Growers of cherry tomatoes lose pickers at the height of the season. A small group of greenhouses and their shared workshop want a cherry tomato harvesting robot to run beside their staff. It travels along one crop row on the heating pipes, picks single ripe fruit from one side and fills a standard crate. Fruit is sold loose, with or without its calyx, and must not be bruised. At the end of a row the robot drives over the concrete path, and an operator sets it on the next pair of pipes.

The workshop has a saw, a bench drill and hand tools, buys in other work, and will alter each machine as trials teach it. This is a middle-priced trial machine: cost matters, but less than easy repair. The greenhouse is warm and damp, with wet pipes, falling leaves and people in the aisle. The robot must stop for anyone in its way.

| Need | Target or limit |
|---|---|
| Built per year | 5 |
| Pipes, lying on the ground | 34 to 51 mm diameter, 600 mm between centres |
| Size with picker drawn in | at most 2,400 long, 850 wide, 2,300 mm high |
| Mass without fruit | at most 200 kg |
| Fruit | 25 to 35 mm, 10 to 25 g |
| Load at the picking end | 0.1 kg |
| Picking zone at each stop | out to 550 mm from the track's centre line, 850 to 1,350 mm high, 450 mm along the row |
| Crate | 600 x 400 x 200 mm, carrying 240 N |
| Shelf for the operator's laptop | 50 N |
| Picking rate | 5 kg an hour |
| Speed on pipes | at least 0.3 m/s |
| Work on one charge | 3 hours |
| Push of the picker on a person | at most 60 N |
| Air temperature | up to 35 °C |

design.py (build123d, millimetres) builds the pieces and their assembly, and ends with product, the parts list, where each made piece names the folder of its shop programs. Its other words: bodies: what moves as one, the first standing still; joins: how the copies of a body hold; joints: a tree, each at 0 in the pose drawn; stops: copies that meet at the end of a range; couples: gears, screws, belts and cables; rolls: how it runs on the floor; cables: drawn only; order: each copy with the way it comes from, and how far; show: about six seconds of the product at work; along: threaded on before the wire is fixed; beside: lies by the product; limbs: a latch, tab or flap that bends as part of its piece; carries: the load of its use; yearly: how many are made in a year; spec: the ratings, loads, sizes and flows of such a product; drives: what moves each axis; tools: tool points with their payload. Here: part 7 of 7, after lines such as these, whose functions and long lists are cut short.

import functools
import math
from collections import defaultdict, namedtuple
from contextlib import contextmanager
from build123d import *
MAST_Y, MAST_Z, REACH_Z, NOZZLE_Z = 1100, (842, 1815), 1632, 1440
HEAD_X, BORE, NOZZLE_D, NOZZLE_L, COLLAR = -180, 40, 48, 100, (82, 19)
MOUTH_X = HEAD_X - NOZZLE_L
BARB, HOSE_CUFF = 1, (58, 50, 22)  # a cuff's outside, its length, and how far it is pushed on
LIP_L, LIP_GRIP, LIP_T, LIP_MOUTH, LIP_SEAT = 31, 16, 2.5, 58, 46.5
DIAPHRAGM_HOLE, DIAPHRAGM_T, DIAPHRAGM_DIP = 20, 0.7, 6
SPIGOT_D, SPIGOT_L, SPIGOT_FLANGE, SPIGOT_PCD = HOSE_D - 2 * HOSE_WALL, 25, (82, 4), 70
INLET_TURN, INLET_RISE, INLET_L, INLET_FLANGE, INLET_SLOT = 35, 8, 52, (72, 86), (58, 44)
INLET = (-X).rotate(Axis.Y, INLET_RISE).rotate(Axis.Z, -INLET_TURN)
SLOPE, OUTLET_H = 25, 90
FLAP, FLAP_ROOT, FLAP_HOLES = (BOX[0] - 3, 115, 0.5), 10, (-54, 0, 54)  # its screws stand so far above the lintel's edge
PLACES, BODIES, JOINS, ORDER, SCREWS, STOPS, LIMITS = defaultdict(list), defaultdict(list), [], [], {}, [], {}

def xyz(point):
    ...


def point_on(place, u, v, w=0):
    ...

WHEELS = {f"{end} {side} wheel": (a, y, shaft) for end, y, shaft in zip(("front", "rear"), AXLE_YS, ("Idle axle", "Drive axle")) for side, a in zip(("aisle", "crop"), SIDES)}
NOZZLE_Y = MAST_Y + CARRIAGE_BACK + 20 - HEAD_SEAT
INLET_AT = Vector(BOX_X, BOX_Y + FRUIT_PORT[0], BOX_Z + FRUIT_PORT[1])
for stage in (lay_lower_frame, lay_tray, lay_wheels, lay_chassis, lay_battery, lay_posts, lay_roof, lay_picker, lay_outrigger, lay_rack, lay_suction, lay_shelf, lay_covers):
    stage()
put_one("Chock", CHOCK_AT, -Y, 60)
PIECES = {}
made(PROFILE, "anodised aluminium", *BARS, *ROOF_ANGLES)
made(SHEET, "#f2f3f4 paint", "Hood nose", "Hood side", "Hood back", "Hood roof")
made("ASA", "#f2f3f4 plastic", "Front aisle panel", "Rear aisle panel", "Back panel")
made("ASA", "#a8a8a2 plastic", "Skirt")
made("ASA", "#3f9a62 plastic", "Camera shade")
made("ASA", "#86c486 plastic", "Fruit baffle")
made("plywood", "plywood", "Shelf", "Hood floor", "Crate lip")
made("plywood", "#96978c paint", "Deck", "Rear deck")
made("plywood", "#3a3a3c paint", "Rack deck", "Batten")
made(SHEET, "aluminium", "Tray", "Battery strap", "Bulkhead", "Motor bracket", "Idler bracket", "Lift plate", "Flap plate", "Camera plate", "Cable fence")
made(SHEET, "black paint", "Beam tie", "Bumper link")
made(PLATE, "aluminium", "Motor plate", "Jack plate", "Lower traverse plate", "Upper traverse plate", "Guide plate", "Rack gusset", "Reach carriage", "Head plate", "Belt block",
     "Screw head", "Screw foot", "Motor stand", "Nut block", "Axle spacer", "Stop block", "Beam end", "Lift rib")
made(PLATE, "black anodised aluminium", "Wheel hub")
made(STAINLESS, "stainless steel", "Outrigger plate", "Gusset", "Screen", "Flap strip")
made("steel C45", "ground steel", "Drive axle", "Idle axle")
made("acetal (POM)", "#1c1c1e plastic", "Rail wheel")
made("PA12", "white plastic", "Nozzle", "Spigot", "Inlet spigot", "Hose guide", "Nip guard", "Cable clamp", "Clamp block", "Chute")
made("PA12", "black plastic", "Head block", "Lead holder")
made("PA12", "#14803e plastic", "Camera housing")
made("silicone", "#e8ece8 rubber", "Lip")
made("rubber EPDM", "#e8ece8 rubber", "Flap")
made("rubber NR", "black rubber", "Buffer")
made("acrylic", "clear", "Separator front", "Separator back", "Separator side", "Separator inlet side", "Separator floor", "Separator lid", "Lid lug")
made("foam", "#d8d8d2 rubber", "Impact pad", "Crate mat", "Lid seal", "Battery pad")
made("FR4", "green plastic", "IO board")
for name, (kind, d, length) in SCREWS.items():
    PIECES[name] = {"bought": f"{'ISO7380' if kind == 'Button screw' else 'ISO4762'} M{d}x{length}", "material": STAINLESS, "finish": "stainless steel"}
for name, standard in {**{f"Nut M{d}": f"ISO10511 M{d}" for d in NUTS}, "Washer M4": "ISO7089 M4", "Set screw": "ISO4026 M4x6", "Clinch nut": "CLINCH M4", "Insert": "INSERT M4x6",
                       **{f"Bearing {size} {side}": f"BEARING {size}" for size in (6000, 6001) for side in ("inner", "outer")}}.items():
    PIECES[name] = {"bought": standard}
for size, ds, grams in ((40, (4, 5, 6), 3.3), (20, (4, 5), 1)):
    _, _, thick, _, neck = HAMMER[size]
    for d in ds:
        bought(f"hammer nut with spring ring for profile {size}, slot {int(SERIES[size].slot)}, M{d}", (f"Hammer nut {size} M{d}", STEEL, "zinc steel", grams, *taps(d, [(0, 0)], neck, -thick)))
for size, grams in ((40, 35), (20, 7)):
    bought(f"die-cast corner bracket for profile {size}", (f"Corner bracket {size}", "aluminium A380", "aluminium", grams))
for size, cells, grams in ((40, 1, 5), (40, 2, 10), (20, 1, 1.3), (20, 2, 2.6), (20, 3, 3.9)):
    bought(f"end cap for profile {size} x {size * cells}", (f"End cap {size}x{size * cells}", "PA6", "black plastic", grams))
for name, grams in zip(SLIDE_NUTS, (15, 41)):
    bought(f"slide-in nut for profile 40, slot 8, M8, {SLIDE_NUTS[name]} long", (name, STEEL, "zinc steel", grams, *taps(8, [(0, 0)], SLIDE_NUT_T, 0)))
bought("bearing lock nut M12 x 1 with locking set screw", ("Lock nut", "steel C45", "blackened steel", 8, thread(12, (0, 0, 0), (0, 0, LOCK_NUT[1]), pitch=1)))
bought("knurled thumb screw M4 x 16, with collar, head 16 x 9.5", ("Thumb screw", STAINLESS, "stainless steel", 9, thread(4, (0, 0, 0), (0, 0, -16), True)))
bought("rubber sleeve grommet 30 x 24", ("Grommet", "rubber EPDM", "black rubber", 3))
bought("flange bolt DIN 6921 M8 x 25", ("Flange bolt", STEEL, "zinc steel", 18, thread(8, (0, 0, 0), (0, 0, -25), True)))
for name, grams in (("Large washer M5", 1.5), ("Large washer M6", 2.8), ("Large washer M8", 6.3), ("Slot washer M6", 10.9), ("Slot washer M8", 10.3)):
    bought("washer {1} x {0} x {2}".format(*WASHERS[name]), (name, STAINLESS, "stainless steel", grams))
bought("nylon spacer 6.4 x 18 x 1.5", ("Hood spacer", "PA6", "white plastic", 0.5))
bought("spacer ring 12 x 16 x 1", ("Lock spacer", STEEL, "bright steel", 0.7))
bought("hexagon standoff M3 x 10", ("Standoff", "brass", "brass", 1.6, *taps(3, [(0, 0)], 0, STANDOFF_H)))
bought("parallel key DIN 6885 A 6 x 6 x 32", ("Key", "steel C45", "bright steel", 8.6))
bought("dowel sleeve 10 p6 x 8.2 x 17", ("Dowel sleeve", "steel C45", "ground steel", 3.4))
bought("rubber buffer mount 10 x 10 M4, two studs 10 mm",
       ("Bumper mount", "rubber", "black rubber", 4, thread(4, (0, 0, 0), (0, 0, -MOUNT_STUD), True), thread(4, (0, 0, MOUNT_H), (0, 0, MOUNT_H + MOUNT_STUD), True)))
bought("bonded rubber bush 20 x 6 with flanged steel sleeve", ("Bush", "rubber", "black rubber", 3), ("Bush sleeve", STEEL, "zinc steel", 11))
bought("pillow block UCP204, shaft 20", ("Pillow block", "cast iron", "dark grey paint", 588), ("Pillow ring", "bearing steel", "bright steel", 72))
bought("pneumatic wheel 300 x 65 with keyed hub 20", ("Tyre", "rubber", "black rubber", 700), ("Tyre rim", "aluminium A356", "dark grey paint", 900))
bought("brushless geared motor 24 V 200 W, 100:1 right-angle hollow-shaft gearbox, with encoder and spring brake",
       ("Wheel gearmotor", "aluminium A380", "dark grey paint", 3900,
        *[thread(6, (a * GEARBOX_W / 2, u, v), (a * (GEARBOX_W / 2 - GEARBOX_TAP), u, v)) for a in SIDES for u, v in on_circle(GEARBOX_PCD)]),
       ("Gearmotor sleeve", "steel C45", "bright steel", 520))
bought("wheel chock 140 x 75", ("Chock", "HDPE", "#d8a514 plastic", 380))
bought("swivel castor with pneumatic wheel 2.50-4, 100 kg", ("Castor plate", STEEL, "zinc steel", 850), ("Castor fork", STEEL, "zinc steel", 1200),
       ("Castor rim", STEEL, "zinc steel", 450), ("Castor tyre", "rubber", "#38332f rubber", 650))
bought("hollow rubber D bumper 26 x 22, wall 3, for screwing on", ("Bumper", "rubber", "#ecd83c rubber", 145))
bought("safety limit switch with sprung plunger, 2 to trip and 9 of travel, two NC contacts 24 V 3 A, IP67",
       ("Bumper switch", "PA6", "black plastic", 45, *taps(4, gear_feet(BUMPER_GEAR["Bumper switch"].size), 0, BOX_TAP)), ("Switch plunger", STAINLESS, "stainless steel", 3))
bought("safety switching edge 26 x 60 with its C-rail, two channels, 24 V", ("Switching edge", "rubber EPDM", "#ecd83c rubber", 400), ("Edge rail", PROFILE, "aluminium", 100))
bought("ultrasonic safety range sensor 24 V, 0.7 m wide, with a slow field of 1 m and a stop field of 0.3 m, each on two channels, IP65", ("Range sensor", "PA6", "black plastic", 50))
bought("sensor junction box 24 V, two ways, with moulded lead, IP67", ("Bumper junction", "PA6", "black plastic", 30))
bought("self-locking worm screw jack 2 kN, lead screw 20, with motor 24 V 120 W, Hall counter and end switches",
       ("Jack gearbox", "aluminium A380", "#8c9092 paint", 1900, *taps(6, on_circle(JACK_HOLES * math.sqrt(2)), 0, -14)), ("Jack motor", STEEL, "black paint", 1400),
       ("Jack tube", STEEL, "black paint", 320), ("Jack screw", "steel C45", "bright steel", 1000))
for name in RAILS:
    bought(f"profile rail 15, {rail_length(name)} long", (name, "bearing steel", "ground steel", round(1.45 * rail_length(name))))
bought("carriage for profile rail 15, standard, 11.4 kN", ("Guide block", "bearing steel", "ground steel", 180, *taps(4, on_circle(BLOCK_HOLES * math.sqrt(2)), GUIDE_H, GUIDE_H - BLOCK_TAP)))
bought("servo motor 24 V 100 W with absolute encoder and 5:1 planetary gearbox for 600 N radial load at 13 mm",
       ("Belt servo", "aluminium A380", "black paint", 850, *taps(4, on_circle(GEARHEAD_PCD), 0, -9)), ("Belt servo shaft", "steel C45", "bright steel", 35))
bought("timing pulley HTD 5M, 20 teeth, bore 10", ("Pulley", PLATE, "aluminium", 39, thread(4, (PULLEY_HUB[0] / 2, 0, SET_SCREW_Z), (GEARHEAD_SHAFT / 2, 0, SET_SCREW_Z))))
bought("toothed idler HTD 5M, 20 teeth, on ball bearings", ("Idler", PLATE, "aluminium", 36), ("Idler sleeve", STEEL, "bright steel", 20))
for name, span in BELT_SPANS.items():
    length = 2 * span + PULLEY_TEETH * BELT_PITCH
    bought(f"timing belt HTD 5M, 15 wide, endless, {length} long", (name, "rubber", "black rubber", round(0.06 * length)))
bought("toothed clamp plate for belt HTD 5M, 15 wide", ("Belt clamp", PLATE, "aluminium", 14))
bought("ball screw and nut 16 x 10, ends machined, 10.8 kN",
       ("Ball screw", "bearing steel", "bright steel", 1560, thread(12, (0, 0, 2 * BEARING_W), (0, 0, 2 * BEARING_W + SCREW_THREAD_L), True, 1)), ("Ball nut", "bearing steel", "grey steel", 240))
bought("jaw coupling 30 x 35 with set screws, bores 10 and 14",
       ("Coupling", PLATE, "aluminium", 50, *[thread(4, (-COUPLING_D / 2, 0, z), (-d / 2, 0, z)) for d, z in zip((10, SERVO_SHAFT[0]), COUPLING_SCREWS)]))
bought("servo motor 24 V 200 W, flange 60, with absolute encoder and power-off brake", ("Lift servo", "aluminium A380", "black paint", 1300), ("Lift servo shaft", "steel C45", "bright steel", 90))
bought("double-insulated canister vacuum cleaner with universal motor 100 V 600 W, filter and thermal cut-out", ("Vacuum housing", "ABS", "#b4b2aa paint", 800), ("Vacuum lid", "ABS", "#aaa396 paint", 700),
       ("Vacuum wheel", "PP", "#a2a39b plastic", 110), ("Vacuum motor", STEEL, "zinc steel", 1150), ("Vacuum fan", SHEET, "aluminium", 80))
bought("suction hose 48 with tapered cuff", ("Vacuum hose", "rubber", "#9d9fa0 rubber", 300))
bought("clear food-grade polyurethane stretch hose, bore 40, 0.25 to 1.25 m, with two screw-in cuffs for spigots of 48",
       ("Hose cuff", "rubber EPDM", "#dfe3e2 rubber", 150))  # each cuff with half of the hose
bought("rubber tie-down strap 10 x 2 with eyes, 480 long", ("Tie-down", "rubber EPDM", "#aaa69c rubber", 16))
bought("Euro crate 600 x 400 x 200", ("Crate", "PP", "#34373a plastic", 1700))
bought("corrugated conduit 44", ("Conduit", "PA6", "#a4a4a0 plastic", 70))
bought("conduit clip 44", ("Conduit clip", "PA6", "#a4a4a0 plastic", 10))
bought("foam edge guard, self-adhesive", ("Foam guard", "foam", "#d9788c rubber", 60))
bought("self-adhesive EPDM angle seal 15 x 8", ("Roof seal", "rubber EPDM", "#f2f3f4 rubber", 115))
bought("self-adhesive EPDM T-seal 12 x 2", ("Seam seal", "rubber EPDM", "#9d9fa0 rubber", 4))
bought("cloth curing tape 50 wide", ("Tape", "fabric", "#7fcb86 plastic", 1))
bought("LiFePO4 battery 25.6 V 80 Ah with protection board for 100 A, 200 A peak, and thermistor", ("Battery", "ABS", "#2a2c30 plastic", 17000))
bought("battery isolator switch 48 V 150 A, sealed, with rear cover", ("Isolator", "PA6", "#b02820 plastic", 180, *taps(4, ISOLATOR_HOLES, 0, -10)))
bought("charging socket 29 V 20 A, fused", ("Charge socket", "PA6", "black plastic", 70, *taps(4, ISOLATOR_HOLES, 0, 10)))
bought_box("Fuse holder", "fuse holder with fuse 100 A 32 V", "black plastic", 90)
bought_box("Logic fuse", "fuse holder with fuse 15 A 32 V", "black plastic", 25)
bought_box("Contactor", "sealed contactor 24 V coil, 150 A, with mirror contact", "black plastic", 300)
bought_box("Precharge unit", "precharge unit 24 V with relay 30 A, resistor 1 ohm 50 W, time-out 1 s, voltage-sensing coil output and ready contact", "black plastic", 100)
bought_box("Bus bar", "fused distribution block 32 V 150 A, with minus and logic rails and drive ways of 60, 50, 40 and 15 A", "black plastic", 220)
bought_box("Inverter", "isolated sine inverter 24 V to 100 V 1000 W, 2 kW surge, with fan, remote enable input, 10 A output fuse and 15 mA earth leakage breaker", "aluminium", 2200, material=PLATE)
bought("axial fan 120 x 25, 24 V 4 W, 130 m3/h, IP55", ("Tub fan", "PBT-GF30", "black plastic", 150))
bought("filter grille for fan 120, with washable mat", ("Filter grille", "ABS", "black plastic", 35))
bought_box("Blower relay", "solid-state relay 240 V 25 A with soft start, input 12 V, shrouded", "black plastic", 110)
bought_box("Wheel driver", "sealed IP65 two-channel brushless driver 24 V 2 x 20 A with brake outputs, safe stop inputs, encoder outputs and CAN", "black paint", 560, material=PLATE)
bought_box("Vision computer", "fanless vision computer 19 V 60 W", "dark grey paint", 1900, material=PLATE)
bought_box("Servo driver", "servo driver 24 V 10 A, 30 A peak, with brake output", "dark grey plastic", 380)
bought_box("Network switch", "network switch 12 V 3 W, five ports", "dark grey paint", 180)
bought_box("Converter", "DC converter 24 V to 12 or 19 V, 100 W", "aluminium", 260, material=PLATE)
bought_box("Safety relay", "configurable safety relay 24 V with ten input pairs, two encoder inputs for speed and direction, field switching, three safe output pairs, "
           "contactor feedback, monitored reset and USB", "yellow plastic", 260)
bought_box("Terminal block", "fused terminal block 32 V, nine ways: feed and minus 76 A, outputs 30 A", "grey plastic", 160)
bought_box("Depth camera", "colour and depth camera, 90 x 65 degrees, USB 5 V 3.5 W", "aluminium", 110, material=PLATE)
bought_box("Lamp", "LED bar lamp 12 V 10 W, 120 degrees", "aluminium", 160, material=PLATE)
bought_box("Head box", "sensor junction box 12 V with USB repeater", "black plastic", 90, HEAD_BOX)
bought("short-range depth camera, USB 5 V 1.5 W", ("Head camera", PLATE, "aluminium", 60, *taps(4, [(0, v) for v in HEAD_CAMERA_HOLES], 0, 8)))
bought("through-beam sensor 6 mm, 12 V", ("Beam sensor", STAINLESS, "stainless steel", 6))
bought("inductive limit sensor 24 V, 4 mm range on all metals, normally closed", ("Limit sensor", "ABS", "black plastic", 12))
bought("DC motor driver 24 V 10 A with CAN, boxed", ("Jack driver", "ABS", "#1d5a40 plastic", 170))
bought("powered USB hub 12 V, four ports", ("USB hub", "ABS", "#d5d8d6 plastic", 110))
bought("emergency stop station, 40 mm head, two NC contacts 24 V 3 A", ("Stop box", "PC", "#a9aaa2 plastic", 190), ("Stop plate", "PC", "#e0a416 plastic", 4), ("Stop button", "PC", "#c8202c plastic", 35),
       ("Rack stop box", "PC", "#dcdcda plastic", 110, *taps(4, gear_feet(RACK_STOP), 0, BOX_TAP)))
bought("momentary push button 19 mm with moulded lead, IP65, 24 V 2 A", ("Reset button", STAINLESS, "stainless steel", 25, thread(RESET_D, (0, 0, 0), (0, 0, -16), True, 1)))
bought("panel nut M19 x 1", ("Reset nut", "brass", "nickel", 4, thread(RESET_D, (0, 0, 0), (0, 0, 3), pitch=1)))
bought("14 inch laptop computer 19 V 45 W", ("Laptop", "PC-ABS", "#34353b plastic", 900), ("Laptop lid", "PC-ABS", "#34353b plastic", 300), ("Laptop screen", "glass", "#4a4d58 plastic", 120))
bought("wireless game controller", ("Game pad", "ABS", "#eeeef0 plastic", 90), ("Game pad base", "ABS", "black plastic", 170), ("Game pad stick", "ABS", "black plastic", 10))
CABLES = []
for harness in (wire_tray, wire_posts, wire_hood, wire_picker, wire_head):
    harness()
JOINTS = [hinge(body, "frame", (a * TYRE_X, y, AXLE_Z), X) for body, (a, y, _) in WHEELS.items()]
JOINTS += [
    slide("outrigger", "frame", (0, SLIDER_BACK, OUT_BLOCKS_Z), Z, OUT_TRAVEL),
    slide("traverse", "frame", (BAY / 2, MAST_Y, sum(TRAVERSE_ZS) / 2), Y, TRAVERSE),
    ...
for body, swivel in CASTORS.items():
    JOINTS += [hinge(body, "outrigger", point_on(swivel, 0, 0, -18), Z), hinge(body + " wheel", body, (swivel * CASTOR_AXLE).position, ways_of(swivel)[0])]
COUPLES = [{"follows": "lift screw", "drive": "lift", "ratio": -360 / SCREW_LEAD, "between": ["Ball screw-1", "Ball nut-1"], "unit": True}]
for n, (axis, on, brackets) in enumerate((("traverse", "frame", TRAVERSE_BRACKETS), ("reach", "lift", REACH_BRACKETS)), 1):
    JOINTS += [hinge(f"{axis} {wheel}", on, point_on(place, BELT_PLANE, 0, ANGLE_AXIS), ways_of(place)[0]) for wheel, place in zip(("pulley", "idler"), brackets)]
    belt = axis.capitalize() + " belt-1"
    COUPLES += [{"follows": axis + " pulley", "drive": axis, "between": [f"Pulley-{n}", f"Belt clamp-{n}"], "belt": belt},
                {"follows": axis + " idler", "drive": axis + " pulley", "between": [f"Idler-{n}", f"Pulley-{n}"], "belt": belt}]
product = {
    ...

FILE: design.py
    "pieces": PIECES,
    "bodies": {"frame": BODIES["frame"], **BODIES},
    "joins": JOINS,
    "joints": JOINTS,
    "stops": STOPS,
    "couples": COUPLES,
    "rolls": {"along": [0, 1, 0], "wheels": [[body, f"Tyre-{n}"] for n, body in enumerate(WHEELS, 1)]},
    # On the floor, with the front jacked up, the rear wheels steer by their difference: at a friction of 0.6 their 456 of track put 90 N
    # on the castors, which swivel on the spot at 80 and far more easily when rolling. The operator sets the cart on the pipes by hand.
    "drives": [  # the controller holds traverse, lift and reach to 50 N beyond their weight and what speeds them up
        {"joint": "rear aisle wheel", "by": ["Wheel gearmotor-1", "Gearmotor sleeve-1"], "rated": 40, "peak": 80, "speed": 180, "brake": True},  # 0.64 N m x 100 x 0.63
        {"joint": "rear crop wheel", "by": ["Wheel gearmotor-2", "Gearmotor sleeve-2"], "rated": 40, "peak": 80, "speed": 180, "brake": True},
        {"joint": "outrigger", "by": ["Jack gearbox-1", "Jack screw-1"], "rated": 2000, "peak": 2500, "speed": 10, "brake": True},  # its worm locks itself
        {"joint": "traverse", "by": ["Belt servo-1", "Belt servo shaft-1"], "rated": 95, "peak": 280, "speed": 500, "brake": False},  # 0.32 N m x 5 x 0.95 on a radius of 15.9
        {"joint": "lift", "by": ["Lift servo-1", "Lift servo shaft-1"], "rated": 360, "peak": 1000, "speed": 400, "brake": True},  # 0.64 N m on a lead of 10, x 0.9
        {"joint": "reach", "by": ["Belt servo-2", "Belt servo shaft-2"], "rated": 95, "peak": 280, "speed": 500, "brake": False},
        {"joint": "blower", "by": ["Vacuum motor-1", "Vacuum fan-1"], "rated": 0.12, "peak": 0.3, "speed": 180000, "brake": False},  # 600 W x 0.65 at 30,000 rpm
    ],
    "tools": [{"on": "Lip-1", "at": [MOUTH_X + LIP_GRIP - LIP_L, NOZZLE_Y, NOZZLE_Z], "payload_kg": 0.1}],
    "carries": [{"on": ["Crate-1"], "newtons": 240}, {"on": ["Shelf-1"], "newtons": 50}],
    "limbs": [{"name": "flap", "of": "Flap-1", "with": ["Flap plate-1"], "box": [[-FLAP[0], -FLAP[1], -1], [FLAP[0], -FLAP_ROOT, FLAP[2] + 1]],
               "at": xyz(point_on(PLACES["Flap"][0], 0, -FLAP_ROOT)), "axis": [1, 0, 0], "range": [-SLOPE, 30]}],
    "beside": ["Chock-1"],
    "cables": CABLES,
    "order": ORDER,
    "show": [
        {"move": {"roll": 400}, "seconds": 1.2},
        {"move": {"traverse": -410, "lift": -420, "blower": 360, "flap": -SLOPE}, "seconds": 1.2},
        {"move": {"reach": 310, "blower": 1080}, "seconds": 0.8},
        {"move": {"reach": 20, "blower": 2160}, "seconds": 0.6},
        {"move": {"traverse": -40, "lift": -120}, "seconds": 1},
        {"move": {"reach": 290, "blower": 3240}, "seconds": 0.7},
        {"move": {"reach": 0, "traverse": 0, "lift": 0, "flap": 0, "outrigger": -49}, "seconds": 1},
    ],
    "spec": {
        "grams": 154000,
        "volts": 25.6,
        "flows": [  # before and behind the fruit hose
            {"of": "air", "bar": 0.2, "in": [MOUTH_X + 2 * DIAPHRAGM_DIP, NOZZLE_Y, NOZZLE_Z], "out": xyz(point_on(PLACES["Hose cuff"][0], 0, 0, HOSE_CUFF[2] - 2)), "bore": BORE - 2},
            {"of": "air", "bar": 0.2, "in": xyz(INLET_AT + INLET * (INLET_L - 4)), "out": xyz(point_on(PLACES["Spigot"][0], 0, 0, SPIGOT_L)), "open": {"flap": -SLOPE}},
        ],
    },
}
